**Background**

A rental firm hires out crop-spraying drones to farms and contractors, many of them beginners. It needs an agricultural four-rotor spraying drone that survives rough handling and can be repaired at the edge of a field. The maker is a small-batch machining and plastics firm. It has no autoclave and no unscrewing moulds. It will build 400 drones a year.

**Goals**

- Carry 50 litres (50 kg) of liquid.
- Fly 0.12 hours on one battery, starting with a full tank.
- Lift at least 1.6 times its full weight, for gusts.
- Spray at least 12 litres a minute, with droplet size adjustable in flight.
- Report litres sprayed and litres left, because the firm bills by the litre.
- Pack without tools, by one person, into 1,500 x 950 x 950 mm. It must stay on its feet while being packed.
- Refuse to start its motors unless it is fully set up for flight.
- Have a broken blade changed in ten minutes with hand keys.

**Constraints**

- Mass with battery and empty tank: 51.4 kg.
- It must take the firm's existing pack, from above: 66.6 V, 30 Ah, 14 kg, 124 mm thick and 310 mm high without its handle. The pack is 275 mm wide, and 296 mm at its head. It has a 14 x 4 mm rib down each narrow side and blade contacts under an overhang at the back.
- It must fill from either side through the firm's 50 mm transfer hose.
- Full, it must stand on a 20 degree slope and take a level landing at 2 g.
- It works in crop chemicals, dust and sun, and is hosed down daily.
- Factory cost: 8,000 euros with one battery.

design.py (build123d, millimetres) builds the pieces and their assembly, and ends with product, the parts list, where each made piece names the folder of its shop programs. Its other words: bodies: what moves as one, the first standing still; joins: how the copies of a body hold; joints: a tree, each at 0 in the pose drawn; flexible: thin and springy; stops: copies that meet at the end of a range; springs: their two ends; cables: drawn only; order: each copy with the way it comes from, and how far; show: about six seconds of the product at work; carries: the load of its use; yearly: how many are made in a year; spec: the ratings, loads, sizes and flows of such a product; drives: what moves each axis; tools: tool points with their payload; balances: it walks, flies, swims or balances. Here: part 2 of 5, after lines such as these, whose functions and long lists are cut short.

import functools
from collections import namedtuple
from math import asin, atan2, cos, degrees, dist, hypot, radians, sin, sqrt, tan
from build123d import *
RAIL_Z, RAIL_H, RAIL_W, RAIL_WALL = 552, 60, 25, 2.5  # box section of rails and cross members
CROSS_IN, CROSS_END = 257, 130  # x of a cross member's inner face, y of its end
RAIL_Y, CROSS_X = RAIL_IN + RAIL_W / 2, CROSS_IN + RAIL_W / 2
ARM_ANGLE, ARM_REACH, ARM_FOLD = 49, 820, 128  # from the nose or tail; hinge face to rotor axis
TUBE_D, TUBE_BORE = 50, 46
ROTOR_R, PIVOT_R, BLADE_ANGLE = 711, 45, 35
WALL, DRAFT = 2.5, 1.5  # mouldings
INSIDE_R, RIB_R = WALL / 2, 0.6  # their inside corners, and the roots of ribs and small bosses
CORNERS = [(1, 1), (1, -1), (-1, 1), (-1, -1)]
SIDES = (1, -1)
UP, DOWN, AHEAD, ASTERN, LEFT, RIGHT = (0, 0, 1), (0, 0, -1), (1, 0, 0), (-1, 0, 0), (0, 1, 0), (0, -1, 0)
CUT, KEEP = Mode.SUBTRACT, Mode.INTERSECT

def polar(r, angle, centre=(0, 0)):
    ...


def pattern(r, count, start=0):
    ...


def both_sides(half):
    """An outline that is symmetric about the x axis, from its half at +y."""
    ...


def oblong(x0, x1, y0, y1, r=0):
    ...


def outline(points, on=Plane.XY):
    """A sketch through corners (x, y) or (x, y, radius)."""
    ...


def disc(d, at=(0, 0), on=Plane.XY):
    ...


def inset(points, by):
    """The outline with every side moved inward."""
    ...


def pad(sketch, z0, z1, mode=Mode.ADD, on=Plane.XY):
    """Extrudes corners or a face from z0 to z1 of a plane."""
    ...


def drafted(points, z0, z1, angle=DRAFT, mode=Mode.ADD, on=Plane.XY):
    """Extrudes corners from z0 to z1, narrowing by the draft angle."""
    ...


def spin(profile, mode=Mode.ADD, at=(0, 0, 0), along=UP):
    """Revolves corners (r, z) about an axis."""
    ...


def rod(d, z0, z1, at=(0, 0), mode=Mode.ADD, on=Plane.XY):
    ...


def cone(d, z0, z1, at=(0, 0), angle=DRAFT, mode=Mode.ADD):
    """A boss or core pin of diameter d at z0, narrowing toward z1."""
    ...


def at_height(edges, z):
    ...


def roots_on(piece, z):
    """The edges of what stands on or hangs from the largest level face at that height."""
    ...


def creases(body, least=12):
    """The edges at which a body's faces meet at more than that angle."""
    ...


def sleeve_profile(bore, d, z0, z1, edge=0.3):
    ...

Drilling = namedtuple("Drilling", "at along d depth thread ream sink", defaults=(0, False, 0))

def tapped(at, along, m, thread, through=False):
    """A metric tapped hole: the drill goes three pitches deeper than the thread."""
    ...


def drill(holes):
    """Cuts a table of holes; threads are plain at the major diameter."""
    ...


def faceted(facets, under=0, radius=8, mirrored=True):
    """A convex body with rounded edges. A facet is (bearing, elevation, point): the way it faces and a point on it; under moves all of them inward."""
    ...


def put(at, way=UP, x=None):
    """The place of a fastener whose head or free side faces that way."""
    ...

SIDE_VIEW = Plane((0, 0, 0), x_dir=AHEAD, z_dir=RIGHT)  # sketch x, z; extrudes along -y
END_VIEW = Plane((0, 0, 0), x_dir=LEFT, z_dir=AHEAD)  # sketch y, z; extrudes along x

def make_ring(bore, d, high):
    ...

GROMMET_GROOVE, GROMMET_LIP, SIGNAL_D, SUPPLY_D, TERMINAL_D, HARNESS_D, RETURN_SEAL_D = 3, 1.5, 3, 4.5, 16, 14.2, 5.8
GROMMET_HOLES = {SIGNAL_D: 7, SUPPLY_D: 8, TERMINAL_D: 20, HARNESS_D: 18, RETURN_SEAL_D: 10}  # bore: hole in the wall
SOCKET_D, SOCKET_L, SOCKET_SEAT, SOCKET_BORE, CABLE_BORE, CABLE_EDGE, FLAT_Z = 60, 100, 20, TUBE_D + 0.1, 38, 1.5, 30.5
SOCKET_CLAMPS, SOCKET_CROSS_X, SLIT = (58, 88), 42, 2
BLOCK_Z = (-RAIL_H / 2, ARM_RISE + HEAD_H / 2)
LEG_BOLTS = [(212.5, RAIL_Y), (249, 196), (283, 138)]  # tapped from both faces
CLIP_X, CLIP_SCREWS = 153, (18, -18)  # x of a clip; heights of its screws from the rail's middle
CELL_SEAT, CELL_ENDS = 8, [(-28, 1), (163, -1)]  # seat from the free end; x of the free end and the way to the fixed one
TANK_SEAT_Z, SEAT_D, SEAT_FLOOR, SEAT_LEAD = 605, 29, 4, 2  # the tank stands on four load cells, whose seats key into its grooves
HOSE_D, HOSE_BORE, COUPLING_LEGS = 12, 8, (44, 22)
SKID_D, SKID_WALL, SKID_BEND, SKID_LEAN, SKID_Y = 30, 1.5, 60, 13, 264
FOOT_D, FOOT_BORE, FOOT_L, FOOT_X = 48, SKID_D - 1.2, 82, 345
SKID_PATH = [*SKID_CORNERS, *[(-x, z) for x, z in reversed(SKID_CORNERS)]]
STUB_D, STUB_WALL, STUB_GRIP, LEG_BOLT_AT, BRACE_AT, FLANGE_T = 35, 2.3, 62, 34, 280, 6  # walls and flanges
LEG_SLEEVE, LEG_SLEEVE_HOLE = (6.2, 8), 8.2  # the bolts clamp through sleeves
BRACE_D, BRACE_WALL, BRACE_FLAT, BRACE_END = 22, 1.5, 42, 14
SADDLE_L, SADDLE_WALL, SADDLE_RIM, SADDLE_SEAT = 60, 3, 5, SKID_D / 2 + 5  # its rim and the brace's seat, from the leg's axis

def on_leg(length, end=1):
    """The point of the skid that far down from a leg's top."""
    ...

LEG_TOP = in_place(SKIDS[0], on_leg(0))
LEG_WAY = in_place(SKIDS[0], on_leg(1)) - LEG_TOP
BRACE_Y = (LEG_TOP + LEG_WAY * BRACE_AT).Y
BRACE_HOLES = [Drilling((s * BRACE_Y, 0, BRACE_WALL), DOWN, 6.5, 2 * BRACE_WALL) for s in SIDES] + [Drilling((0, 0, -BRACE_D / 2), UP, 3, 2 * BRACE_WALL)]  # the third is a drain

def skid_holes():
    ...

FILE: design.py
def make_skid():
    with BuildPart() as skid:
        with BuildLine(Plane.XZ) as path:
            FilletPolyline(*SKID_PATH, radius=SKID_BEND)
        with BuildSketch(Plane(on_leg(0), z_dir=on_leg(1) - on_leg(0))):
            Circle(SKID_D / 2)
            Circle(SKID_D / 2 - SKID_WALL, mode=CUT)
        sweep(path=path.wire())
        drill(skid_holes())
    return skid.part


def make_foot():
    r, R, half = FOOT_BORE / 2, FOOT_D / 2, FOOT_L / 2
    grooves = [(R - d, z + dz) for z in (-half / 2, 0, half / 2) for d, dz in ((0, -2.5), (2, -1), (2, 1), (0, 2.5))]
    with BuildPart() as foot:
        spin([(r, -half), (R, -half, 2), *grooves, (R, half, 2), (r, half)])
    return foot.part


def make_brace():
    """Tube along x with both ends pressed flat."""
    half, wide = BRACE_Y + BRACE_END, 3.1416 * (BRACE_D - BRACE_WALL) / 2 + BRACE_WALL
    round_to = half - BRACE_FLAT - 1.2 * BRACE_D
    def section(x, share, under):
        high, across = BRACE_D + share * (2 * BRACE_WALL - BRACE_D) - 2 * under, BRACE_D + share * (wide - BRACE_D) - 2 * under
        return outline(oblong(-across / 2 - 0.02, across / 2 + 0.02, -high / 2, high / 2, high / 2 - 0.01), END_VIEW.offset(x))
    with BuildPart() as brace:
        loft([section(x, share, 0) for x, share in ((-half, 1), (BRACE_FLAT - half, 1), (-round_to, 0), (round_to, 0), (half - BRACE_FLAT, 1), (half, 1))], ruled=True)
        loft([section(x, share, BRACE_WALL) for x, share in ((-round_to - 1.14 * BRACE_D, 0.95), (-round_to, 0), (round_to, 0), (round_to + 1.14 * BRACE_D, 0.95))], ruled=True, mode=CUT)
        drill(BRACE_HOLES)
    return brace.part


def make_brace_saddle():
    """Lies round the leg, whose axis is x, and gives the brace's end a flat seat."""
    with BuildPart() as saddle:
        rod(SKID_D + 2 * SADDLE_WALL, -SADDLE_L, SADDLE_L, on=END_VIEW)
        drafted(oblong(-SADDLE_L / 2, SADDLE_L / 2, -SKID_D, SKID_D), SADDLE_RIM, SADDLE_SEAT, mode=KEEP)
        drafted(oblong(-15, 15, -7, 7, 4), SADDLE_SEAT, SKID_D / 2 - 1, -10)
        fillet(saddle.edges(Select.NEW), 1.2)
        rod(SKID_D, -SADDLE_L, SADDLE_L, mode=CUT, on=END_VIEW)
        rod(LEG_SLEEVE_HOLE, 0, SADDLE_SEAT, mode=CUT)
    return saddle.part


FLANGE_Z = {1: RAIL_Z + BLOCK_Z[0] - FLANGE_T, -1: RAIL_Z - BLOCK_Z[1] - FLANGE_T}  # underside, at the nose and at the tail
STUB_MITRE = LEG_WAY.get_angle(Vector(DOWN))
STUB_L = {end: STUB_GRIP + (z - LEG_TOP.Z) / cos(radians(STUB_MITRE)) for end, z in FLANGE_Z.items()}
STUB_HOLES = [Drilling((0, STUB_D / 2, STUB_GRIP - LEG_BOLT_AT), RIGHT, LEG_SLEEVE_HOLE, STUB_D)]
WHIP_AT, FLANGE_BOLT_HOLE = (196, 208), 6.6
WHIP_HOLE = tapped((*WHIP_AT, FLANGE_T / 2), DOWN, 6, FLANGE_T, True)
FLANGE_PLANS = {1: [(188, 216, 7), (206, 216, 5), (212, 200, 4), (238, 200, 6), (254, 209, 3), (294, 175, 4), (291, 158, 10), (291, 129, 6), (228, 127, 16), (204, 172, 10), (188, 198, 7)],
                -1: [(203, 200, 4), (238, 200, 6), (254, 209, 3), (281, 186, 6), (305, 184, 8), (311, 170, 8), (292, 146, 10), (291, 129, 6), (259, 129, 6), (203, 177, 6)]}
FLANGE_DRAIN, DRAIN_D = (230, 184), 10  # empties the block's window beside the leg, whose top the flange shuts


def leg_socket(end):
    """Tube along z from its mouth, mitred where it is welded under the flange."""
    with BuildPart() as socket:
        add(make_ring(STUB_D - 2 * STUB_WALL, STUB_D, STUB_L[end] + STUB_D))
        split(bisect_by=Plane((0, 0, STUB_L[end]), z_dir=(-sin(radians(STUB_MITRE)), 0, cos(radians(STUB_MITRE)))), keep=Keep.BOTTOM)
        drill(STUB_HOLES)
    return socket.part


def make_front_leg_socket():
    return leg_socket(1)


def make_rear_leg_socket():
    return leg_socket(-1)


GUSSET_T, GUSSET_OUT, GUSSET_DOWN = 3, 22, 44  # along the flange and along the socket
GUSSET_TIP = polar(GUSSET_DOWN, 90 - STUB_MITRE)
GUSSET_PLAN = [(6, 0), (GUSSET_OUT, 0), (GUSSET_OUT, 3), (GUSSET_OUT + 1, 22, 30), polar(3, -STUB_MITRE, GUSSET_TIP), GUSSET_TIP, polar(6, 90 - STUB_MITRE)]  # its corner is cut away for the socket's weld


def make_leg_gusset():
    with BuildPart() as gusset:
        pad(GUSSET_PLAN, -GUSSET_T / 2, GUSSET_T / 2)
    return gusset.part


def leg_flange(end):
    with BuildPart() as flange:
        pad(FLANGE_PLANS[end], -FLANGE_T / 2, FLANGE_T / 2)
        drill([*[Drilling((*at, FLANGE_T / 2), DOWN, FLANGE_BOLT_HOLE, FLANGE_T) for at in LEG_BOLTS], Drilling((*FLANGE_DRAIN, FLANGE_T / 2), DOWN, DRAIN_D, FLANGE_T)])
        if end > 0:
            drill([WHIP_HOLE])
    return flange.part


def make_front_leg_flange():
    return leg_flange(1)


def make_rear_leg_flange():
    return leg_flange(-1)


def make_whip_antenna():
    with BuildPart() as whip:
        spin([(0, FLANGE_T), (3, FLANGE_T), (3, 0), (5, 0), (5, -16), (4, -20), (3.5, -156, 3), (0, -156)])
    return whip.part


# ---- Arm end. Its frame: origin where the rotor axis meets the tube's, x outward
MOUNT_X, MOUNT_D, MOUNT_TOP, MOUNT_T, MOUNT_HALF, MOUNT_FOOT, MOUNT_EAR, MOUNT_FLAT = (-45, 35), 58, 32, 6, 45, -40, 14, 29.5
MOUNT_CLAMPS, MOUNT_CLAMP_Z, MOUNT_CROSS_X, LEAD_HOLE = (-14, 14), -33, -36, 9
MOTOR_BOLTS = [(sx * 26, sy * 37) for sx, sy in CORNERS]
MOTOR_DOWELS, MOTOR_DOWEL = [(0, s * 40) for s in SIDES], (4, 10)  # they place the motor over its bolts
TUB_SCREWS = [(sx * 27, sy * 7.5) for sx, sy in CORNERS]
ESC_X, ESC_Y, ESC_Z, LEAD_WINDOW = (-138, -86), 58, (42, 66), 26
ESC_MIDDLE = sum(ESC_X) / 2
ESC_SCREWS = [(ESC_MIDDLE + sx * 16, sy * 48) for sx, sy in CORNERS]
MOUNT_HOLES = [*[Drilling((*at, MOUNT_TOP), DOWN, 6.4, MOUNT_T) for at in MOTOR_BOLTS], Drilling((MOUNT_CROSS_X, MOUNT_FLAT, 0), RIGHT, 5.1, 2 * MOUNT_FLAT), Drilling((0, 0, MOUNT_FOOT), UP, LEAD_HOLE, 18),
               *[Drilling((x, MOUNT_EAR, MOUNT_CLAMP_Z), RIGHT, 5.5, MOUNT_EAR) for x in MOUNT_CLAMPS], *[tapped((x, 0, MOUNT_CLAMP_Z), RIGHT, 5, MOUNT_EAR, True) for x in MOUNT_CLAMPS],
               *[tapped((*at, MOUNT_FOOT), UP, 4, 11) for at in TUB_SCREWS], *[Drilling((*at, MOUNT_TOP), DOWN, MOTOR_DOWEL[0] - 0.02, MOUNT_T, ream=True) for at in MOTOR_DOWELS]]


def make_arm_tube():
    """Bought carbon tube, cut and drilled; x from the hinge face."""
    with BuildPart() as tube:
        pad(disc(TUBE_D) - disc(TUBE_BORE), SOCKET_SEAT, ARM_REACH + MOUNT_X[1], on=END_VIEW)
        drill([Drilling((SOCKET_CROSS_X, 0, TUBE_D / 2), DOWN, 5.1, TUBE_D), Drilling((ARM_REACH + MOUNT_CROSS_X, TUBE_D / 2, 0), RIGHT, 5.1, TUBE_D), Drilling((ARM_REACH, 0, -TUBE_D / 2), UP, LEAD_HOLE, 5)])
        pad(oblong(ARM_REACH + ESC_MIDDLE - 18, ARM_REACH + ESC_MIDDLE + 12, -LEAD_WINDOW / 2, LEAD_WINDOW / 2, 10), 10, TUBE_D, CUT)
    return tube.part


def mount_section(stock=0):
    """The extrusion: slit ring, motor flange and clamp ears."""
    with BuildSketch() as section:
        Circle(MOUNT_D / 2)
        add(outline([(-MOUNT_HALF, MOUNT_TOP - MOUNT_T, 1.5), (MOUNT_HALF, MOUNT_TOP - MOUNT_T, 1.5), (MOUNT_HALF, MOUNT_TOP + stock), (-MOUNT_HALF, MOUNT_TOP + stock)]))
        add(outline([(-24, MOUNT_TOP - 2), (-21, 15), (21, 15), (24, MOUNT_TOP - 2)]))
        add(outline(oblong(-MOUNT_FLAT, MOUNT_FLAT, -6, 6, 1)))
        add(outline(oblong(-MOUNT_EAR, MOUNT_EAR, MOUNT_FOOT, 0, 1.5)))
        Circle(SOCKET_BORE / 2 - stock, mode=CUT)
        if not stock:
            add(outline(oblong(-SLIT / 2, SLIT / 2, MOUNT_FOOT, 0)), mode=CUT)
    return section.face()


def make_motor_mount():
    section = mount_section()
    with BuildPart() as mount:
        pad(section, *MOUNT_X, on=END_VIEW)
        spin([(0, MOUNT_X[0]), (SOCKET_BORE / 2 + 0.8, MOUNT_X[0]), (SOCKET_BORE / 2 - 0.2, MOUNT_X[0] + 1), (0, MOUNT_X[0] + 1)], CUT, along=AHEAD)
        drill(MOUNT_HOLES)
    return mount.part


# Pod: plan outlines at its floor, belt, rim and deck
POD_FLOOR_Z, POD_BELT_Z, POD_RIM_Z, POD_DECK_Z, POD_LIP_Z, POD_LIP = MOUNT_FOOT - WALL, 10, 26, ESC_Z[0], 15, 1.8
POD_SIDE, POD_BELT_DRAFT, POD_OPENING = 60, 3, 140
POD_FLOOR = both_sides([(72, 23, 22), (40, 56, 28), (-26, 52, 28), (-70, 33, 30), (-128, 33, 8)])
POD_RIM = both_sides([(88, 30, 30), (49, 78, 40), (-34, 84, 40), (-84, POD_SIDE, 30), (ESC_X[0], POD_SIDE, 8)])
POD_BELT = inset(POD_RIM, (POD_RIM_Z - POD_BELT_Z) * tan(radians(POD_BELT_DRAFT)))
POD_TOP = both_sides([(81, 28, 28), (45, 73, 38), (-33, 79, 38), (-83, POD_SIDE - 1, 30), (ESC_X[0] + 1, POD_SIDE - 1, 8)])
POD_COLLAR = (-122, -96, -37)  # from, to and underside of the swelling round the tube
POD_CHIN = [(-150, -30), (POD_COLLAR[0] - 4, -30), (POD_COLLAR[0] + 2, POD_COLLAR[2], 8), (*POD_COLLAR[1:], 10), (POD_COLLAR[1] + 9, -30, 8), (-72, -30, 20), (-47, POD_FLOOR_Z), (100, POD_FLOOR_Z), (100, 60), (-150, 60)]  # side view: the floor rises under the tube
POD_HOSE_X, POD_SCREW_X, POD_SCREW_Z = 45, -106, 20
POD_SCREWS = [put((POD_SCREW_X, s * (POD_SIDE - (POD_RIM_Z - POD_SCREW_Z) * tan(radians(POD_BELT_DRAFT))), POD_SCREW_Z), (0, s, -tan(radians(POD_BELT_DRAFT)))) for s in SIDES]
PHASE_Y, ESC_BOSS = (27, 33, 39), 10
TUB_FLOOR_HOLES = [*[(at, 4.5) for at in TUB_SCREWS], *[(at, 12) for at in MOTOR_BOLTS], ((0, 0), LEAD_HOLE), ((POD_HOSE_X, 0), HOSE_D + 2)]
TUB_HOLES, POD_DECK_HOLES = ([Drilling(place.position, -Plane(place).z_dir, d, depth) for place in POD_SCREWS] for d, depth in ((3.2, WALL + 0.5), (2.3, 11)))
POD_VENT, POD_VENT_D, POD_VENT_BEARING, POD_VENT_RISE = (-38, 79.5, 33), 6, 107, 16  # one in each side of the deck, beside the motor
POD_DECK_HOLES += [Drilling((POD_VENT[0], s * POD_VENT[1], POD_VENT[2]), (*polar(-cos(radians(POD_VENT_RISE)), s * POD_VENT_BEARING), -sin(radians(POD_VENT_RISE))), POD_VENT_D, 7) for s in SIDES]


def tub_body(under=0):
    levels = [(inset(POD_FLOOR, under * 0.75), POD_FLOOR_Z + under), (inset(POD_BELT, under), POD_BELT_Z), (inset(POD_RIM, under), POD_RIM_Z)]
    bowl = Solid.make_loft([outline(plan, Plane.XY.offset(z)).outer_wire() for plan, z in levels], ruled=True)
    return bowl & Solid.extrude(outline(inset(POD_CHIN, under), SIDE_VIEW.offset(-100)), (0, -200, 0))


def make_pod_tub(holes=TUB_HOLES):
    r, room = TUBE_D / 2 + 0.5, tub_body(WALL).solid()
    with BuildPart() as tub:
        add(tub_body())
        add(room.fillet(INSIDE_R, creases(room).filter_by(lambda edge: edge.center().Z < -r)), mode=CUT)
        chamfer(roots_on(tub, POD_RIM_Z), RIB_R)  # leads the deck's lip in, and clears its root
        pad([(-r - 1, POD_RIM_Z + 1), (-r, -r, r - 1), (r, -r, r - 1), (r + 1, POD_RIM_Z + 1)], ESC_X[0] - 1, ESC_X[0] + 16, CUT, END_VIEW)
        for at, d in TUB_FLOOR_HOLES:
            rod(d, POD_FLOOR_Z, MOUNT_FOOT, at, CUT)
        rod(3, POD_COLLAR[2], POD_COLLAR[2] + WALL, (sum(POD_COLLAR[:2]) / 2, 0), CUT)  # drain
        drill(holes)
    return tub.part


def deck_wells():
    """They core out the bosses of the side screws."""
    return [Solid.make_cone(1.6, 1.8, POD_DECK_Z - POD_RIM_Z, Plane((POD_SCREW_X, s * (POD_SIDE - 6), POD_RIM_Z))) for s in SIDES]


def deck_pilots():
    """Pilot holes of the speed controller's screws."""
    return [Solid.make_cone(1.08, 1.18, ESC_BOSS, Plane((*at, POD_DECK_Z - ESC_BOSS))) for at in ESC_SCREWS]


def deck_body():
    return Solid.make_loft([outline(plan, Plane.XY.offset(z)).outer_wire() for plan, z in ((POD_RIM, POD_RIM_Z), (POD_TOP, POD_DECK_Z))], ruled=True)


def make_pod_deck(holes=POD_DECK_HOLES):
    lip, ceiling = inset(POD_RIM, WALL + 0.1), POD_DECK_Z - WALL
    with BuildPart() as deck:
        add(deck_body())
        drafted(lip, POD_RIM_Z, POD_LIP_Z, POD_BELT_DRAFT)
        fillet(roots_on(deck, POD_RIM_Z), RIB_R)
        loft([outline(plan, Plane.XY.offset(z)) for plan, z in ((inset(lip, POD_LIP), POD_LIP_Z), (inset(lip, POD_LIP + 0.3), POD_RIM_Z + 1), (inset(POD_TOP, POD_LIP + WALL + 0.3), ceiling))], ruled=True, mode=CUT)
        for s in SIDES:
            drafted(oblong(POD_SCREW_X - 3.2, POD_SCREW_X + 3.2, *sorted((s * (POD_SIDE - 9.5), s * (POD_SIDE - 3.3))), 0.8), ceiling, POD_LIP_Z, 1)
        fillet(at_height(deck.edges(), ceiling), INSIDE_R)
        add(deck_wells(), mode=CUT)
        for at in ESC_SCREWS:
            cone(6.8, ceiling, POD_DECK_Z - ESC_BOSS, at)
        fillet(roots_on(deck, ceiling), RIB_R)
        add(deck_pilots(), mode=CUT)
        rod(POD_OPENING, ceiling, POD_DECK_Z, mode=CUT)
        pad(oblong(ESC_MIDDLE - 14, ESC_MIDDLE + 12, -LEAD_WINDOW / 2 - 2, PHASE_Y[-1] + 4, 5), ceiling, POD_DECK_Z, CUT)
        rod(TUBE_D + 1, ESC_X[0] - 1, ESC_X[0] + 8, mode=CUT, on=END_VIEW)
        drill(holes)
    return deck.part


ESC_EAR, ESC_SOCKET = 4, 8  # the harness plugs in underneath, so that an arm or a controller comes off without opening the tail


def make_speed_controller():
    with BuildPart() as esc:
        pad(oblong(*ESC_X, -ESC_Y, ESC_Y, 7), 0, ESC_Z[1] - ESC_Z[0])
        chamfer(esc.faces().sort_by(Axis.Z)[-1].edges(), 4)
        pad(oblong(ESC_MIDDLE - 12, ESC_MIDDLE + 10, -LEAD_WINDOW / 2, LEAD_WINDOW / 2, 4), -ESC_SOCKET, 0)
        for x, y in ESC_SCREWS:
            pad(oblong(x - 4.5, x + 4.5, y - 4.5, y + 4.5, 4), ESC_EAR, 30, CUT)
        for y in range(-36, 37, 8):
            pad(oblong(*ESC_X, y - 2, y + 2), ESC_Z[1] - ESC_Z[0] - 6, 30, CUT)
        drill([Drilling((*at, ESC_EAR), DOWN, 3.2, ESC_EAR) for at in ESC_SCREWS])
    return esc.part


# Motor, 138 x 25 outrunner
BASE_D, BASE_T, BASE_HUB, BASE_SHOULDER, BASE_TOP = 104, 8, 52, 68, 84
BEARING_BORE, BEARING_D, BEARING_W, BEARING_RINGS, BEARING_Z, BEARING_LAND = 20, 42, 12, (27, 27.4), (42, 72), 37  # two sealed 6004 bearings, each drawn as its two rings
STATOR_D, STATOR_Z, STATOR_SLOTS, MAGNETS, AIR_GAP = 138, (52, 77), 36, 42, 0.6
BELL_D, BELL_SEAT, RING_Z, CAP_UNDER, CAP_TOP, CAP_RIM = 152, 147, (44, 86), 90, 99, 140
STATOR_SCREWS, RING_SPIGOT, RING_PIN = pattern(30, 3, 30), 8, (3, 6)  # screws and cross pins carry the torque
SHAFT_FLANGE, SHAFT_PILOT, RETAINER_D, RETAINER_BORE, RETAINER_T = (44, 5), 16, 26, 8.4, 4
CAP_SCREWS, CAP_SCREW_Z, CAP_COUNTERBORE = pattern(16, 4), 93, 9.5
HUB_SCREWS = [(sx * 13, sy * 27) for sx, sy in CORNERS]
CAP_POCKETS, CAP_POCKET_Z, CAP_VENT_Z = 6, 96, 93.3
BASE_HOLES = [*[tapped((*at, MOUNT_TOP), UP, 6, BASE_T, True) for at in MOTOR_BOLTS], *[tapped((*at, STATOR_Z[0]), DOWN, 4, 11) for at in STATOR_SCREWS],
              *[Drilling((*at, MOUNT_TOP), UP, MOTOR_DOWEL[0] + 0.1, BASE_T, sink=5) for at in MOTOR_DOWELS]]
BEARING_SLEEVE = (BEARING_BORE + 0.2, 25, BEARING_Z[1] - BEARING_Z[0] - BEARING_W)
BASE_SEAT, SHAFT_SEAT = BEARING_D - 0.01, BEARING_BORE + 0.01
SHAFT_END, SHAFT_TOP, SHAFT_HOLLOW = BEARING_Z[0] + 0.5, CAP_TOP + 3, (11, 36)
SHAFT_HOLES = [tapped((*at, CAP_UNDER), DOWN, 5, SHAFT_FLANGE[1], True) for at in CAP_SCREWS]
CAP_HOLES = [*[tapped((*at, CAP_TOP), DOWN, 6, CAP_TOP - CAP_UNDER, True) for at in HUB_SCREWS], *[Drilling((*at, CAP_TOP), DOWN, 5.3, CAP_TOP - CAP_UNDER) for at in CAP_SCREWS]]
CAP_VENTS = [Drilling((*polar(BELL_D / 2, a), CAP_VENT_Z), (*polar(-1, a), 0), 5, 11) for k in range(CAP_POCKETS) for a in (360 * k / CAP_POCKETS - 12, 360 * k / CAP_POCKETS + 12)]
RING_PIN_HOLES = [Drilling((*polar(BELL_D / 2, a), RING_Z[1] - RING_SPIGOT / 2), (*polar(-1, a), 0), *RING_PIN) for a in (30, 150, 270)]
BASE_OUTSIDE = [(BASE_D / 2, MOUNT_TOP), (BASE_D / 2, MOUNT_TOP + BASE_T), (BASE_SHOULDER / 2, MOUNT_TOP + BASE_T, 2), (BASE_SHOULDER / 2, STATOR_Z[0]), (BASE_HUB / 2 - 0.015, STATOR_Z[0]),
                (BASE_HUB / 2 - 0.015, BASE_TOP - 2), (BASE_HUB / 2 - 0.6, BASE_TOP)]
BASE_INSIDE = [(BASE_SEAT / 2 + 0.5, BASE_TOP), (BASE_SEAT / 2, BASE_TOP - 0.8), (BASE_SEAT / 2, BEARING_Z[1]), (BEARING_LAND / 2, BEARING_Z[1]), (BEARING_LAND / 2, BEARING_Z[0] + BEARING_W),
               (BASE_SEAT / 2, BEARING_Z[0] + BEARING_W), (BASE_SEAT / 2, BEARING_Z[0] - 1), (BASE_SEAT / 2 + 1, BEARING_Z[0] - 3), (BASE_SEAT / 2 + 1, MOUNT_TOP)]
SHAFT_OUTSIDE = [(SHAFT_SEAT / 2 - 0.5, SHAFT_END), (SHAFT_SEAT / 2, SHAFT_END + 1.5), (SHAFT_SEAT / 2, BASE_TOP), (13, BASE_TOP), (13, CAP_UNDER - SHAFT_FLANGE[1]), (SHAFT_FLANGE[0] / 2, CAP_UNDER - SHAFT_FLANGE[1]),
                 (SHAFT_FLANGE[0] / 2, CAP_UNDER), (SHAFT_PILOT / 2 - 0.015, CAP_UNDER), (SHAFT_PILOT / 2 - 0.015, SHAFT_TOP - 0.6), (SHAFT_PILOT / 2 - 0.6, SHAFT_TOP)]
SHAFT_TAP = tapped((0, 0, SHAFT_END), UP, 8, 14)
CAP_OUTSIDE = [(BELL_D / 2 - 3, CAP_TOP), (BELL_D / 2, CAP_TOP - 2), (BELL_D / 2, RING_Z[1]), (BELL_SEAT / 2 + 0.04, RING_Z[1]), (BELL_SEAT / 2 + 0.04, RING_Z[1] - RING_SPIGOT + 0.6), (BELL_SEAT / 2 - 0.4, RING_Z[1] - RING_SPIGOT)]
CAP_INSIDE = [(CAP_RIM / 2, RING_Z[1] - RING_SPIGOT), (CAP_RIM / 2, CAP_UNDER), (SHAFT_PILOT / 2 + 0.5, CAP_UNDER), (SHAFT_PILOT / 2, CAP_UNDER + 0.5), (SHAFT_PILOT / 2, CAP_TOP)]


def make_motor_base():
    with BuildPart() as base:
        spin(BASE_OUTSIDE + BASE_INSIDE)
        drill(BASE_HOLES)
    return base.part


def make_stator():
    """Bought wound stator: spoked hub, teeth, and a coil on each."""
    (z0, z1), yoke, tip = STATOR_Z, 50, STATOR_D / 2
    pitch = 360 / STATOR_SLOTS
    teeth = [polar(r, k * pitch + a) for k in range(STATOR_SLOTS) for r, a in ((yoke, -2.2), (tip - 2, -1.7), (tip, -4), (tip, 4), (tip - 2, 1.7), (yoke, 2.2))]
    with BuildPart() as stator:
        pad(teeth, z0, z1)
        with PolarLocations(0, STATOR_SLOTS):
            add(Solid.make_box(15, 7.6, z1 - z0 + 10, Plane((yoke + 1, -3.8, z0 - 5))))
        rod(BASE_HUB, z0, z1, mode=CUT)
        for a in range(0, 360, 60):
            pad([polar(35, a - 22) + (2,), polar(45, a - 25) + (2,), polar(46, a) + (20,), polar(45, a + 25) + (2,), polar(35, a + 22) + (2,), polar(35, a)], z0, z1, CUT)
        drill([Drilling((*at, z1), DOWN, 4.2, z1 - z0) for at in STATOR_SCREWS])
    return stator.part


def make_magnet_ring():
    """Bought steel ring with its magnets bonded in."""
    face = STATOR_D / 2 + AIR_GAP
    with BuildPart() as ring:
        pad(disc(BELL_D) - disc(BELL_SEAT), *RING_Z)
        with PolarLocations(0, MAGNETS):
            add(Solid.make_box(BELL_SEAT / 2 - face + 0.5, 8.4, STATOR_Z[1] - STATOR_Z[0], Plane((face, -4.2, STATOR_Z[0]))))
        drill(RING_PIN_HOLES)
    return ring.part


def make_rotor_shaft():
    with BuildPart() as shaft:
        bore, deep = SHAFT_HOLLOW
        spin([(0, SHAFT_END), *SHAFT_OUTSIDE, (bore / 2, SHAFT_TOP), (bore / 2, SHAFT_TOP - deep), (0, SHAFT_TOP - deep)])
        drill([SHAFT_TAP, *SHAFT_HOLES])
    return shaft.part


def make_bearing_sleeve():
    bore, d, length = BEARING_SLEEVE
    with BuildPart() as sleeve:
        spin(sleeve_profile(bore, d, 0, length))
    return sleeve.part


def make_shaft_retainer():
    with BuildPart() as retainer:
        pad(disc(RETAINER_D) - disc(RETAINER_BORE), 0, RETAINER_T)
    return retainer.part


def cap_pocket(k):
    """One bay between the vanes that pump the cooling air."""
    a = 360 * k / CAP_POCKETS
    return [polar(38, a - 24) + (5.5,), polar(68, a - 27) + (5.5,), polar(69, a - 9) + (30,), polar(69, a + 9) + (30,), polar(68, a + 27) + (5.5,), polar(38, a + 24) + (5.5,)]


def make_bell_cap():
    with BuildPart() as cap:
        spin(CAP_OUTSIDE + CAP_INSIDE)
        for k in range(CAP_POCKETS):
            pad(cap_pocket(k), CAP_UNDER, CAP_POCKET_Z, CUT)
        for at in CAP_SCREWS:
            rod(CAP_COUNTERBORE, CAP_SCREW_Z, CAP_TOP, at, CUT)
        drill(CAP_HOLES + CAP_VENTS + RING_PIN_HOLES)
    return cap.part


# Blade hub, origin on the bell
ROOT_R, ROOT_T, ROOT_BORE, WASHER_T, WASHER_D = 22, 16, 16.2, 1.5, 40
BLADE_BUSH_D, BLADE_BUSH_BORE, BLADE_BUSH_SEAT = 16.04, 8.1, (16, 2)  # the bush is pressed into a seat of the hub
HUB_R, HUB_T, HUB_EAR_T, HUB_BLOCK, HUB_CORNER, CLAMP_T = 20, 11, 5, 21, 3, 5
WAVE_SPRING, WAVES, THRUST_BORE, ROOT_PLAY = (16.5, 22, 0.3), 3, 22.5, 0.4  # the spring, 2.79 high when free, lies inside the thrust ring and presses on the root with 45 N
HUB_TOP = HUB_T + ROOT_T + 2 * WASHER_T + ROOT_PLAY
BLADE_BUSH_L = HUB_TOP - HUB_T + BLADE_BUSH_SEAT[1]
CLAMP_SCREWS = [(s * 14.5, 0) for s in SIDES]
HUB_BAR = oblong(-PIVOT_R - HUB_R, PIVOT_R + HUB_R, -HUB_R, HUB_R, HUB_R - 0.01)
HUB_BLOCK_PLAN = oblong(-HUB_BLOCK, HUB_BLOCK, -HUB_R, HUB_R, HUB_CORNER)
HUB_EARS = both_sides([(34, HUB_R), (26, HUB_R, 6), (19, 34, 7), (-19, 34, 7), (-26, HUB_R, 6), (-34, HUB_R)])
HUB_HOLES = [*[Drilling((*at, HUB_EAR_T), DOWN, 6.4, HUB_EAR_T) for at in HUB_SCREWS], *[tapped((s * PIVOT_R, 0, HUB_T - BLADE_BUSH_SEAT[1]), DOWN, 8, HUB_T - BLADE_BUSH_SEAT[1], True) for s in SIDES], *[tapped((*at, HUB_TOP), DOWN, 5, 10) for at in CLAMP_SCREWS],
             Drilling((0, 0, HUB_TOP), DOWN, SHAFT_PILOT, HUB_TOP, ream=True)]
STOP_CORNER = (HUB_BLOCK - HUB_CORNER - PIVOT_R, HUB_R - HUB_CORNER)
BLADE_FOLD = degrees(atan2(STOP_CORNER[1], STOP_CORNER[0]) - asin((ROOT_R + HUB_CORNER) / hypot(*STOP_CORNER)))  # until the root meets the hub's block
CLAMP_PLAN = both_sides([(PIVOT_R + HUB_R, HUB_R, HUB_R - 1), (32, HUB_R, 20), (18, 13, 20), (-18, 13, 20), (-32, HUB_R, 20), (-PIVOT_R - HUB_R, HUB_R, HUB_R - 1)])
CLAMP_HOLES = [*[((s * PIVOT_R, 0), 8.3) for s in SIDES], *[(at, 5.5) for at in CLAMP_SCREWS]]

def make_blade_hub():
    with BuildPart() as hub:
        pad(HUB_BAR, 0, HUB_T)
        pad(HUB_EARS, 0, HUB_EAR_T)
        pad(HUB_BLOCK_PLAN, HUB_T, HUB_TOP)
        for s in SIDES:
            rod(BLADE_BUSH_SEAT[0], HUB_T - BLADE_BUSH_SEAT[1], HUB_T, (s * PIVOT_R, 0), CUT)
        drill(HUB_HOLES)
    return hub.part


def make_blade_clamp():
    with BuildPart() as clamp:
        pad(CLAMP_PLAN, 0, CLAMP_T)
        for at, d in CLAMP_HOLES:
            rod(d, 0, CLAMP_T, at, CUT)
    return clamp.part


def make_blade_bush():
    with BuildPart() as bush:
        spin(sleeve_profile(BLADE_BUSH_BORE, BLADE_BUSH_D, 0, BLADE_BUSH_L))
    return bush.part


def make_wave_spring():
    """Bought; drawn 0.2 into the root that it presses on."""
    (bore, d, t), pitch, into = WAVE_SPRING, 360 / WAVES, 0.2
    rise = WASHER_T + ROOT_PLAY - t + into
    stations = [(0, 0), (0.05, 0), (0.18, 0.2), (0.32, 0.8), (0.45, 1), (0.55, 1), (0.68, 0.8), (0.82, 0.2), (0.95, 0), (1, 0)]
    with BuildPart() as spring:
        for k in range(WAVES):
            loft([Rot(0, 0, (k + a) * pitch) * outline(oblong(bore / 2, d / 2, up * rise - into, up * rise - into + t), SIDE_VIEW) for a, up in stations], ruled=True)
    return spring.part


THRUST_HEEL = HUB_BLOCK - PIVOT_R + 0.1  # its heel lies against the hub's block, so that only the root slides on it
THRUST_PLAN = both_sides([(WASHER_D / 2, WASHER_D / 2, WASHER_D / 2 - 0.01), (THRUST_HEEL, WASHER_D / 2, 2)])


def make_thrust_ring():
    with BuildPart() as ring:
        pad(THRUST_PLAN, 0, WASHER_T)
        rod(THRUST_BORE, 0, WASHER_T, mode=CUT)
    return ring.part


def make_friction_washer():
    return make_ring(ROOT_BORE, WASHER_D, WASHER_T)


# ---- Atomiser, under each rear pod, in the arm end's frame
STALK_D, STALK_WALL, STALK_Z, STALK_THREAD, STALK_PITCH, STALK_BOLT_Z = 30, 2, (POD_FLOOR_Z - 4.5, -222), 14, 1.5, -84
BRACKET_END, BRACKET_L, BRACKET_W, BRACKET_DRAFT, BRACKET_BORE, STALK_SLEEVE = -96, 70, 38, 1.5, STALK_D + 0.1, (4.2, 6, 36)
SPINNER_D, SPINNER_Z, SPINNER_FLOOR, SPINNER_BORE, SPINNER_CAP, SPINNER_CAP_BORE = 56, (-227, -294), -267, 43, (5, -208), 25
SPINNER_MOTOR, SPINNER_SHAFT, SEAL_D, SEAL_W = (42, 34), 8, 16, 5
SPINNER_SCREWS, HOOD_SCREWS, FEED_R, FEED_Z, FEED_D = pattern(24.7, 4, 45), pattern(13, 4, 45), 16, -281, 7
HOOD_D, HOOD_RIM, DISC_D, DISC_Z, DISC_HUB, DISC_FLAT = 100, -307, 96, -314, -301, 3
VALVE_X, VALVE_Z, VALVE_D = 38, (-116, -198), 16
STALK_BOLT_Y = BRACKET_W / 2 - (STALK_Z[0] - STALK_BOLT_Z) * tan(radians(BRACKET_DRAFT))
BRACKET_HOLES = [Drilling((0, STALK_BOLT_Y, STALK_BOLT_Z), RIGHT, STALK_SLEEVE[1] + 0.1, BRACKET_W)]
STALK_HOLES = [Drilling((0, STALK_D / 2, STALK_BOLT_Z), RIGHT, STALK_SLEEVE[1] + 0.1, STALK_D)]
SPINNER_HOLES = [*[tapped((*at, SPINNER_Z[0]), DOWN, 3, 7) for at in SPINNER_SCREWS], *[Drilling((*at, SPINNER_Z[1]), UP, 3.4, SPINNER_FLOOR - SPINNER_Z[1]) for at in HOOD_SCREWS],
                 Drilling((FEED_R, 0, SPINNER_Z[1]), UP, FEED_D, FEED_Z - SPINNER_Z[1]), Drilling((SPINNER_D / 2, 0, FEED_Z), ASTERN, 10, 13, 8),
                 Drilling((-SPINNER_D / 2, 0, SPINNER_FLOOR + 2.5), AHEAD, 3, (SPINNER_D - SPINNER_BORE) / 2 + 0.1)]  # the last is a drain
SPINNER_CAP_HOLES = [Drilling((*at, SPINNER_Z[0] + SPINNER_CAP[0]), DOWN, 3.4, SPINNER_CAP[0]) for at in SPINNER_SCREWS]
SPINNER_TAPER, SPINNER_RINGS, SPINNER_RING = (4, 6), (-260, -270), (SPINNER_D - 1.6, 1.5)  # the taper toward the hood; heights, floor and width of two ring grooves
SPINNER_OUTSIDE = [(SPINNER_D / 2 - SPINNER_TAPER[0], SPINNER_Z[1]), (SPINNER_D / 2, SPINNER_Z[1] + SPINNER_TAPER[1]), (SPINNER_D / 2, SPINNER_Z[0] - 0.6), (SPINNER_D / 2 - 0.6, SPINNER_Z[0])]
SPINNER_INSIDE = [(SPINNER_BORE / 2, SPINNER_Z[0]), (SPINNER_BORE / 2, SPINNER_FLOOR), (6, SPINNER_FLOOR), (6, SPINNER_Z[1] + SEAL_W), (SEAL_D / 2, SPINNER_Z[1] + SEAL_W), (SEAL_D / 2, SPINNER_Z[1] + 0.5), (SEAL_D / 2 + 0.3, SPINNER_Z[1])]
SPINNER_CAP_OUTSIDE = [(SPINNER_BORE / 2 - 0.4, SPINNER_Z[0] - 2), (SPINNER_BORE / 2 - 0.05, SPINNER_Z[0] - 1.5), (SPINNER_BORE / 2 - 0.05, SPINNER_Z[0]), (SPINNER_D / 2, SPINNER_Z[0]),
                       (SPINNER_D / 2, SPINNER_CAP[1] - 4, 12), (17.5, SPINNER_CAP[1])]
SCREW_RECESS = oblong(hypot(*SPINNER_SCREWS[0]) - 3.5, SPINNER_D / 2 + 8, -3.5, 3.5, 3.4)  # in the cap's round shoulder, for each screw
HOSE_COLLAR = (21, 15, -68)  # outside, bore and lower end of the bracket's guide for the hose


def make_stalk_bracket(moulded=False):
    top, half, (collar, bore, end) = STALK_Z[0], BRACKET_W / 2, HOSE_COLLAR
    web = [(1 - BRACKET_L / 2, POD_HOSE_X - bore / 2, 1.8, top), (3 - BRACKET_L / 2, POD_HOSE_X - bore / 2 - 1, 1.4, end + 1), (4 - BRACKET_L / 2, half - 1.5, 1.3, end - 4), (-26, half - 3, 1, BRACKET_END + 6)]  # from, to, half its thickness, height
    with BuildPart() as bracket:
        drafted(both_sides([(POD_HOSE_X + collar / 2 + 2, collar / 2 + 1, 10), (BRACKET_L / 2 - 5, half + 2, 12), (-BRACKET_L / 2, half + 2, 12)]), POD_FLOOR_Z, top)
        drafted(oblong(-half, half, -half, half, 17), top, BRACKET_END, BRACKET_DRAFT)
        loft([outline(oblong(x0, x1, -y, y), Plane.XY.offset(z)) for x0, x1, y, z in web], ruled=True)
        cone(collar, top, end, (POD_HOSE_X, 0))
        cone(bore, end, POD_FLOOR_Z, (POD_HOSE_X, 0), 1, CUT)
        cone(STALK_D - 0.4, BRACKET_END, top, angle=0.55, mode=CUT)
        for at, d in [*[(at, 4.5) for at in TUB_SCREWS], ((0, 0), LEAD_HOLE + 3)]:
            rod(d, top - 0.5, POD_FLOOR_Z, at, CUT)
        if not moulded:
            rod(BRACKET_BORE, BRACKET_END, top, mode=CUT)
            drill(BRACKET_HOLES)
    return bracket.part


def make_stalk():
    """Tube with an M30 x 1.5 thread at its lower end."""
    with BuildPart() as stalk:
        spin([(STALK_D / 2 - STALK_WALL, STALK_Z[0]), (STALK_D / 2, STALK_Z[0]), (STALK_D / 2, STALK_Z[1] + 1), (STALK_D / 2 - 1, STALK_Z[1]), (STALK_D / 2 - STALK_WALL, STALK_Z[1])])
        drill(STALK_HOLES)
    return stalk.part


def make_atomiser_cap():
    with BuildPart() as cap:
        spin([*SPINNER_CAP_OUTSIDE, (STALK_D / 2, SPINNER_CAP[1]), (STALK_D / 2, STALK_Z[1]), (SPINNER_CAP_BORE / 2, STALK_Z[1]), (SPINNER_CAP_BORE / 2, SPINNER_Z[0] - 2)])
        for x, y in SPINNER_SCREWS:
            pad(SCREW_RECESS, SPINNER_Z[0] + SPINNER_CAP[0], SPINNER_CAP[1], CUT, Plane((0, 0, 0), x_dir=(x, y, 0), z_dir=UP))
        drill(SPINNER_CAP_HOLES)
    return cap.part


def make_atomiser_body():
    with BuildPart() as body:
        spin(SPINNER_OUTSIDE + SPINNER_INSIDE)
        for z in SPINNER_RINGS:
            spin(oblong(SPINNER_RING[0] / 2, SPINNER_D, z, z + SPINNER_RING[1]), CUT)
        drill(SPINNER_HOLES)
    return body.part


def make_atomiser_stator():
    d, length = SPINNER_MOTOR
    with BuildPart() as motor:
        rod(d, SPINNER_FLOOR, SPINNER_FLOOR + length)
        rod(21, SPINNER_FLOOR + 7, SPINNER_FLOOR + length - 7, mode=CUT)
        rod(SPINNER_SHAFT + 0.1, SPINNER_FLOOR, SPINNER_FLOOR + length - 2, mode=CUT)
        drill([Drilling((*at, SPINNER_FLOOR), UP, 3, 7) for at in HOOD_SCREWS])
    return motor.part


def d_section(d, flat):
    return disc(d) - outline(oblong(flat, d, -d, d))


def d_seat(d, flat, mouth, floor):
    """A moulded seat for a shaft with a flat, d across at its floor."""
    wider = abs(mouth - floor) * tan(radians(0.55))
    loft([Pos(0, 0, z) * d_section(d + 2 * more, flat + more) for z, more in ((floor, 0), (mouth, wider))], ruled=True, mode=CUT)


def make_atomiser_rotor():
    top = SPINNER_FLOOR + SPINNER_MOTOR[1]
    with BuildPart() as rotor:
        rod(SPINNER_SHAFT, DISC_HUB, top - 2.1)
        rod(20, SPINNER_FLOOR + 7.05, top - 7.05)
        pad(d_section(SPINNER_SHAFT, DISC_FLAT), DISC_Z + WALL, DISC_HUB)
        rod(4, DISC_Z, DISC_Z + WALL + 10, mode=CUT)
    return rotor.part


def make_disc_hood():
    top, r = SPINNER_Z[1], SPINNER_D / 2 + 2
    with BuildPart() as hood:
        spin([(7, top), (r, top, 6), (HOOD_D / 2 - 0.1, HOOD_RIM + 2.5), (HOOD_D / 2, HOOD_RIM), (HOOD_D / 2 - 1.5, HOOD_RIM), (r - 0.7, top - WALL, 4), (7, top - WALL)])
        for at, d in [*[(at, 3.4) for at in HOOD_SCREWS], ((FEED_R, 0), FEED_D + 1)]:
            rod(d, top - WALL, top, at, CUT)
    return hood.part


DISC_RIBS = 36


def make_spray_disc():
    top = DISC_Z + WALL
    with BuildPart() as plate:
        spin([(2.15, DISC_Z), (DISC_D / 2, DISC_Z), (DISC_D / 2 - 0.1, top), (7, top), (6.7, DISC_HUB), (2.15, DISC_HUB)])
        with PolarLocations(0, DISC_RIBS):
            add(Solid.make_box(DISC_D / 2 - 24, 1.2, 1.5, Plane((23, -0.6, top))))
        d_seat(SPINNER_SHAFT, DISC_FLAT, DISC_HUB, top)
    return plate.part


ELBOW_TOP = -246


def make_feed_elbow():
    """Bought elbow, from an M10 thread with sealant to a 12 mm push-in port."""
    with BuildPart() as elbow:
        rod(VALVE_D, FEED_Z - 8, ELBOW_TOP - 4, (VALVE_X, 0))
        rod(VALVE_D - 2, ELBOW_TOP - 4, ELBOW_TOP, (VALVE_X, 0))
        rod(13, SPINNER_D / 2, VALVE_X, (0, FEED_Z), on=END_VIEW)
        rod(10, SPINNER_D / 2 - 7, VALVE_X, (0, FEED_Z), on=END_VIEW)
        rod(FEED_D, 0, VALVE_X, (0, FEED_Z), CUT, END_VIEW)
        rod(HOSE_BORE, FEED_Z - 4, ELBOW_TOP, (VALVE_X, 0), CUT)
    return elbow.part


def make_drip_valve():
    with BuildPart() as valve:
        spin(sleeve_profile(HOSE_BORE, VALVE_D, VALVE_Z[1], VALVE_Z[0], 1))
    return valve.part


VALVE_CLIP_H = 10


def make_valve_clip():
    with BuildPart() as clip:
        rod(STALK_D + 5, 0, VALVE_CLIP_H)
        rod(VALVE_D + 5, 0, VALVE_CLIP_H, (VALVE_X, 0))
        pad(oblong(0, VALVE_X, -2, 2), 0, VALVE_CLIP_H)
        rod(0.97 * STALK_D, 0, VALVE_CLIP_H, mode=CUT)
        rod(0.97 * VALVE_D, 0, VALVE_CLIP_H, (VALVE_X, 0), CUT)
    return clip.part


# ---- Blades: 56 x 20 inch, origin at the pivot, x outward
ROOT_HEEL = 0.5 - ROOT_R  # the flat for the gate
ROOT_PLAN = both_sides([(2 * ROOT_R, ROOT_R, ROOT_R - 0.01), (ROOT_HEEL, ROOT_R, 18)])  # its round end runs out in the back of the aerofoil
# Stations: x, leading edge y, chord, thickness, pitch angle, rise
BLADE_STATIONS = [(ROOT_R, 21.5, 43, 15.6, 0, 0), (50, 23.5, 50, 15, 4, 0), (85, 30, 71, 13.5, 15, 1), (120, 34, 92, 12, 20, 3), (150, 35, 98, 11, 20, 5), (200, 34, 90, 10, 18, 7),
                  (280, 31, 77, 9, 14, 9), (370, 28, 66, 7.8, 11, 10), (460, 24, 57, 6.6, 9, 9), (550, 19, 48, 5.4, 8, 7), (610, 13, 40, 4.2, 7, 4), (645, 5, 30, 3.2, 7, 1), (ROTOR_R - PIVOT_R, -6, 16, 2.2, 7, 0)]
BLADE_LAND, BLADE_SECTIONS, CAMBER = 1.0, 29, 0.05
# Aerofoil: share of the chord, half thickness as a share of the thickness, share of the camber
AEROFOIL = [(0, 0, 0), (0.03, 0.25, 0.15), (0.12, 0.44, 0.55), (0.27, 0.5, 0.92), (0.55, 0.32, 0.95), (0.8, 0.12, 0.58), (1, 0, 0)]


def blade_station(x):
    """The stations' sizes at x, on smooth curves through them."""
    rows = BLADE_STATIONS
    k = max(i for i in range(len(rows) - 1) if rows[i][0] <= x or i == 0)
    slope = lambda i, j: (rows[min(i + 1, len(rows) - 1)][j] - rows[max(i - 1, 0)][j]) / (rows[min(i + 1, len(rows) - 1)][0] - rows[max(i - 1, 0)][0])
    h = rows[k + 1][0] - rows[k][0]
    t = (x - rows[k][0]) / h
    return [(1 + 2 * t) * (1 - t) ** 2 * rows[k][j] + t * (1 - t) ** 2 * h * slope(k, j) + t * t * (3 - 2 * t) * rows[k + 1][j] + t * t * (t - 1) * h * slope(k + 1, j) for j in range(1, 6)]


def blade_line(x, side):
    """Points from the leading to the trailing edge: side 1 the back, -1 the face, 0 the camber line."""
    lead, chord, thick, angle, rise = blade_station(x)
    camber = CAMBER * chord * min((x - BLADE_STATIONS[0][0]) / 90, 1)
    return [Vector(x, lead - s * chord, rise + (lead - s * chord) * tan(radians(angle)) + c * camber + side * (t * (thick - BLADE_LAND) + BLADE_LAND / 2)) for s, t, c in AEROFOIL]


def blade_spline(x, side):
    return Edge.make_spline(blade_line(x, side), parameters=[sqrt(s) for s, t, c in AEROFOIL])


BLADE_XS = [BLADE_STATIONS[0][0] + (BLADE_STATIONS[-1][0] - BLADE_STATIONS[0][0]) * k / (BLADE_SECTIONS - 1) for k in range(BLADE_SECTIONS)]


# The blade is solid, and moulded in two shots so that it has no voids: first the middle third, then the rest round it in the same nylon
CORE_SHARE, CORE_END, CORE_RIM, CORE_LUG, CORE_PIP = 1 / 3, 485, 4.3, 3, oblong(-3, 3, -1.3, 1.3, 1)
CORE_PLAN = [(ROOT_R, -12), (50, -14, 60), (135, -33, 80), (280, -13, 200), (CORE_END, 3, 3), (CORE_END, 17, 3), (200, 28.5, 200), (122, 29.5, 150), (50, 19, 60), (ROOT_R, 17)]
CORE_PIPS = [(30, 8), (30, -8), (150, 14), (150, -16), (300, 17), (300, -2), (450, 11)]  # they hold the core in the second mould, and three lugs centre it on the bore's pin


def aerofoil_loft(xs, share=1):
    sections = []
    for x in xs:
        back, face = blade_spline(x, share), blade_spline(x, -share)
        sections.append(Face(Wire([back, Edge.make_line(back @ 1, face @ 1), face, Edge.make_line(face @ 0, back @ 0)])))
    loft(sections)


@functools.cache
def blade_body():
    with BuildPart() as body:
        for way in SIDES:
            drafted(ROOT_PLAN, 0, way * ROOT_T / 2)
        aerofoil_loft(BLADE_XS)
        rod(ROOT_BORE, -ROOT_T, ROOT_T, mode=CUT)
    return body.part


@functools.cache
def core_room():
    """The core, with its pips and lugs left long."""
    half = CORE_SHARE * ROOT_T / 2
    with BuildPart() as core:
        aerofoil_loft([x for x in BLADE_XS if x < CORE_END + 50], CORE_SHARE)
        pad(CORE_PLAN, -40, 40, KEEP)
        pad(outline(inset(ROOT_PLAN, CORE_RIM)) - disc(ROOT_BORE + 2 * CORE_RIM), -half, half)
        pad(oblong(ROOT_HEEL - 1, ROOT_HEEL + CORE_RIM + 1, -CORE_LUG, CORE_LUG), -half, 0)  # the tab for its gate
        for turn in (0, 120, 240):
            pad(oblong(ROOT_BORE / 2 - 1, ROOT_BORE / 2 + CORE_RIM + 1, -CORE_LUG / 2, CORE_LUG / 2), -half, half, on=Plane.XY.rotated((0, 0, turn)))
        for x, y in CORE_PIPS:
            lead, chord, *_ = blade_station(x)
            middle = (blade_spline(x, 0) @ ((lead - y) / chord)).Z
            for way in SIDES:
                drafted(CORE_PIP, middle, middle + way * 10, 2, on=Plane((x, y, 0)))
    return core.part


@functools.cache
def make_blade_core_ccw():
    room, body = core_room(), blade_body()
    with BuildPart() as core:
        add(room)
        add(body, mode=KEEP)
    return core.part


@functools.cache
def make_blade_ccw():
    room, body = core_room(), blade_body()
    with BuildPart() as blade:
        add(body)
        add(room, mode=CUT)
    return blade.part


def make_blade_core_cw():
    with BuildPart() as core:
        add(make_blade_core_ccw().mirror(Plane.XZ))
    return core.part


def make_blade_cw():
    with BuildPart() as blade:
        add(make_blade_ccw().mirror(Plane.XZ))
    return blade.part


# ---- Tank: 57 litres to the brim, in the drone's own coordinates
TANK_WALL, TANK_EDGE, TANK_UPPER_Y, TANK_LOWER_Y, TANK_PANEL_Y = 3, 10, 212, 152, 165
ROOF_Z, ROOF_SLOPE, NECK_X, NECK_Y = 792, 9, 80, 138
BACK_POINT, BACK_LEAN = (-96, 0, 405), 16  # the face that carries the flow meter
SUMP_POINT, OUTLET_RISE, OUTLET_D, FILLER_D, FLOAT_HOLE = (50, 0, 183), 42, 34, 102, 23
SUMP_SIDE, FLOAT_X, FLOAT_Z = (99, -9, (50, 126, 183)), 36, 236  # the float, in the sump's left side, stops the pumps with the outlet still 19 under the liquid
TANK_SHOULDER, TANK_FRONT = TANK_SEAT_Z - 5, CROSS_IN - 7
REAR_SEAT, FRONT_SEAT = (end + way * CELL_SEAT for end, way in CELL_ENDS)
TANK_GROOVES = [(REAR_SEAT - SEAT_D / 2, REAR_SEAT + SEAT_D / 2), (FRONT_SEAT - SEAT_D / 2 - 3.5, FRONT_SEAT + 40)]  # x from and to: the rear one holds the tank fore and aft, the front one lets it shrink
GROOVE_Y, GROOVE_LEAD = RAIL_Y - SEAT_D / 2 - 1, 30  # their inner ends hold it sideways; the slope of their walls
TANK_UPPER = [(90, 90 - ROOF_SLOPE, (0, 0, ROOF_Z)), (90, 0, (0, TANK_UPPER_Y, 0)), (90, 45, (0, TANK_UPPER_Y, 750)), (0, -90, (0, 0, TANK_SHOULDER)),
              (178, 0, (-107, 0, 0)), (140, 0, (-76, TANK_UPPER_Y, 0)), (135, 17, (-76, TANK_UPPER_Y, 655)), (177, 47, (-107, 0, 738)), (125, 50, (-42, TANK_UPPER_Y, 750)),
              (2, 2, (259, 0, 700)), (3, 72, (156, 0, ROOF_Z)), (3, 52, (216, 0, 762)), (3, 32, (261, 0, 702)), (58, 38, (153, TANK_UPPER_Y, 750)), (72, 0, (172, TANK_UPPER_Y, 0)), (2, -55, (179, 0, TANK_SHOULDER))]
TANK_LOWER = [(90, 0, (0, TANK_LOWER_Y, 0)), (0, 90, (0, 0, 690)), (180, BACK_LEAN, BACK_POINT), (178, -6, (-99, 0, 400)), (180, -45, SUMP_POINT), (4, -79, SUMP_POINT),
              (3, -45, (222, 0, 238)), (3, -9, (254, 0, 425)), (2, 0, (TANK_FRONT, 0, 0)), (42, 0, (TANK_FRONT, 86, 0)), (55, -40, (222, 80, 250)), (118, 0, (-42, TANK_LOWER_Y, 0)), SUMP_SIDE]
TANK_FLARE = [(90, -45, (0, TANK_PANEL_Y, 597)), (180, -45, (-41, 0, 593)), (138, -45, (-18, TANK_PANEL_Y, 593)), (90, 0, (0, 196, 0)), (180, 0, (-72, 0, 0)), (20, -45, (176, TANK_PANEL_Y, 597)), (0, 0, (205, 0, 0)), (0, 90, (0, 0, 660)), (0, -90, (0, 0, 560))]
TANK_PANEL = [(-24, 420, 20), (124, 276, 20), (180, 350, 30), (180, 640, 20), (-8, 640, 20)]  # raised side panel, side view
TANK_RECESSES = [[(14, 462, 14), (146, 462, 14), (146, 575, 14), (14, 575, 14)], [(12, 438, 12), (82, 368, 14), (146, 368, 14), (146, 438, 14)]]
PANEL_FLANK, PANEL_DEEP, RECESS_DEEP = 38, 24, 8
NECKS = [Pos(NECK_X, s * NECK_Y, ROOF_Z - NECK_Y * tan(radians(ROOF_SLOPE))) * Rot(-s * ROOF_SLOPE, 0, 0) for s in SIDES]
BACK = Pos(BACK_POINT) * Rot(0, BACK_LEAN - 90, 0)  # z out of the face, x up it
OUTLET = Pos(SUMP_POINT) * Rot(0, -135, 0) * Pos(OUTLET_RISE, 0, 0)  # z out of the sump's slope, x up it
SUMP_WAY = Vector(*polar(cos(radians(SUMP_SIDE[1])), SUMP_SIDE[0]), sin(radians(SUMP_SIDE[1])))
FLOAT = put(Plane(SUMP_SIDE[2], z_dir=SUMP_WAY).intersect(Axis((FLOAT_X, 0, FLOAT_Z), LEFT)), SUMP_WAY)
RETURN_X, RETURN_Y, RETURN_TOP = -88, 14, 728  # the pumps' vent lines come back up through the shoulder, and end above the 50 litre level at 718
RETURN_HOLES = [Drilling((RETURN_X, s * RETURN_Y, TANK_SHOULDER), UP, GROMMET_HOLES[RETURN_SEAL_D], 6) for s in SIDES]
TANK_HOLES = [*[Drilling(place.position, -Plane(place).z_dir, d, 6) for place, d in [(OUTLET, OUTLET_D), (FLOAT, FLOAT_HOLE), *[(neck, FILLER_D - 0.05) for neck in NECKS]]],  # the large holes spring back behind the saw
              *RETURN_HOLES]


@functools.cache
def tank_body(under=0):
    mitre, face = under * tan(radians(45 - PANEL_FLANK / 2)), under - TANK_PANEL_Y
    with BuildPart() as panel:
        drafted(inset(TANK_PANEL, mitre), face, face + PANEL_DEEP, -PANEL_FLANK, on=SIDE_VIEW)
        for recess in TANK_RECESSES:
            drafted(inset(recess, -mitre), face, face + RECESS_DEEP, PANEL_FLANK, CUT, SIDE_VIEW)
    roofs = [[(0, 90, (0, 0, TANK_SEAT_Z))], [(-90, 45, (0, TANK_UPPER_Y - 7, TANK_SEAT_Z)), (0, 90, (0, 0, TANK_SEAT_Z + 15))]]  # the seat's face, and the chamfer at the mouth
    grooves = [faceted([*roof, (0, GROOVE_LEAD, (x1, 0, TANK_SEAT_Z)), (180, GROOVE_LEAD, (x0, 0, TANK_SEAT_Z)), (-90, GROOVE_LEAD, (0, GROOVE_Y, TANK_SEAT_Z)),
                        (90, 0, (0, TANK_UPPER_Y + 20, 0)), (0, -90, (0, 0, TANK_SHOULDER - 2))], -under, 1, mirrored=False) for x0, x1 in TANK_GROOVES for roof in roofs]
    with BuildPart() as body:
        add(faceted(TANK_LOWER, under, TANK_EDGE))
        add([panel.part, panel.part.mirror(Plane.XZ)])
        add(faceted(TANK_UPPER, under, TANK_EDGE))
        add(faceted(TANK_FLARE, under, TANK_WALL + 1))
        add([*grooves, *[groove.mirror(Plane.XZ) for groove in grooves]], mode=CUT)
    return body.part


def make_tank():
    with BuildPart() as tank:
        add(tank_body())
        add(tank_body(TANK_WALL), mode=CUT)
        drill(TANK_HOLES)
    return tank.part


# A sprung pin on each side holds the tank down. It stands free in the hole of a lug, so that the cells still weigh the tank
TANK_PIN_Z, TANK_PIN_D, TANK_PIN_IN, TANK_PIN_BODY = 634, 8, 11, 12  # height, pin, its reach inward from the bracket, and the body pressed into that
TANK_LUG_T, TANK_LUG_HOLE = 10, 14
TANK_BRACKET_W, TANK_BRACKET_T, TANK_BRACKET_OUT, TANK_BRACKET_KNEE, TANK_BRACKET_BEND = 40, 4, 25, 27, 4  # its upper part stands that far out from the rail
TANK_PIN_UP = TANK_PIN_Z - RAIL_Z
TANK_BRACKET_HOLES = [*[Drilling((0, z, TANK_BRACKET_T), DOWN, 4.5, TANK_BRACKET_T) for z in CLIP_SCREWS],
                      Drilling((0, TANK_PIN_UP, TANK_BRACKET_OUT + TANK_BRACKET_T), DOWN, TANK_PIN_BODY, TANK_BRACKET_T, ream=True)]


def make_tank_lug():
    """Origin on the tank's side, y up and z out. Its sloping foot pushes the pin back as the tank comes down."""
    with BuildPart() as lug:
        pad([(-23, 0), (16, 0), (16, TANK_LUG_T), (-9, TANK_LUG_T), (-23, 1)], -TANK_BRACKET_W / 2, TANK_BRACKET_W / 2, on=END_VIEW)
        rod(TANK_LUG_HOLE, 0, TANK_LUG_T, mode=CUT)
    return lug.part


def make_tank_bracket():
    """Origin on the rail's outer face, y up and z out."""
    t, r, out, knee, top = TANK_BRACKET_T, TANK_BRACKET_BEND, TANK_BRACKET_OUT, TANK_BRACKET_KNEE, TANK_PIN_UP + 13
    mitre = t * tan(radians(22.5))
    with BuildPart() as bracket:
        pad([(-26, 0), (knee, 0, r + t), (knee + out, out, r), (top, out), (top, out + t), (knee + out - mitre, out + t, r + t), (knee - mitre, t, r), (-26, t)], -TANK_BRACKET_W / 2, TANK_BRACKET_W / 2, on=END_VIEW)
        drill(TANK_BRACKET_HOLES)
    return bracket.part


def make_tank_plunger():
    """Bought sprung pin with its pull knob; origin on the bracket's outer face."""
    tip, r, body = -TANK_BRACKET_T - TANK_PIN_IN, TANK_PIN_D / 2, TANK_PIN_BODY / 2 + 0.02
    with BuildPart() as plunger:
        spin([(0, tip), (r - 1.5, tip), (r, tip + 1.5), (r, -TANK_BRACKET_T), (body, -TANK_BRACKET_T), (body, 0), (9, 0), (9, 3), (6, 3), (6, 6), (8, 6), (8, 18), (0, 18)])
    return plunger.part


# Filler, origin on the tank's roof
NECK_D, NECK_BORE, NECK_H, NECK_PITCH, NECK_FLANGE, NECK_LIP = 100, 87, 56.5, 4, (118, 3), 95  # the neck is welded on by a flange
FILLER_CAP_D, FILLER_CAP_Z, FILLER_LOBES, BASKET_LEDGE, GASKET_T, VENT_D = 124, (30, 67), 6, (89.6, NECK_H - 3.8), 3, 12
FILLER_SEAT = NECK_H + GASKET_T - 0.6  # the gasket's seat in the cap, with the gasket squeezed 20% on the neck's lip
FILLER_CEILING = FILLER_SEAT + 1
NECK_THREAD, GASKET_GROOVE = (NECK_H - 13.5, NECK_H - 3.5), (100.4, 6)  # the thread runs out in the groove that keeps the gasket
GASKET_D, GASKET_BORE = GASKET_GROOVE[0] + 0.6, 86
NECK_OUTSIDE = [(NECK_LIP / 2, NECK_H), (NECK_D / 2, NECK_THREAD[1]), (NECK_D / 2, NECK_THREAD[0] - 1.5 * NECK_PITCH), (NECK_D / 2 + 0.5, NECK_THREAD[0] - 1.5 * NECK_PITCH - 0.5)]


def pilot(hole):
    """Locates a welded fitting in its hole in the tank."""
    return [(hole / 2 - 0.2, 0), (hole / 2 - 0.4, -TANK_WALL)]
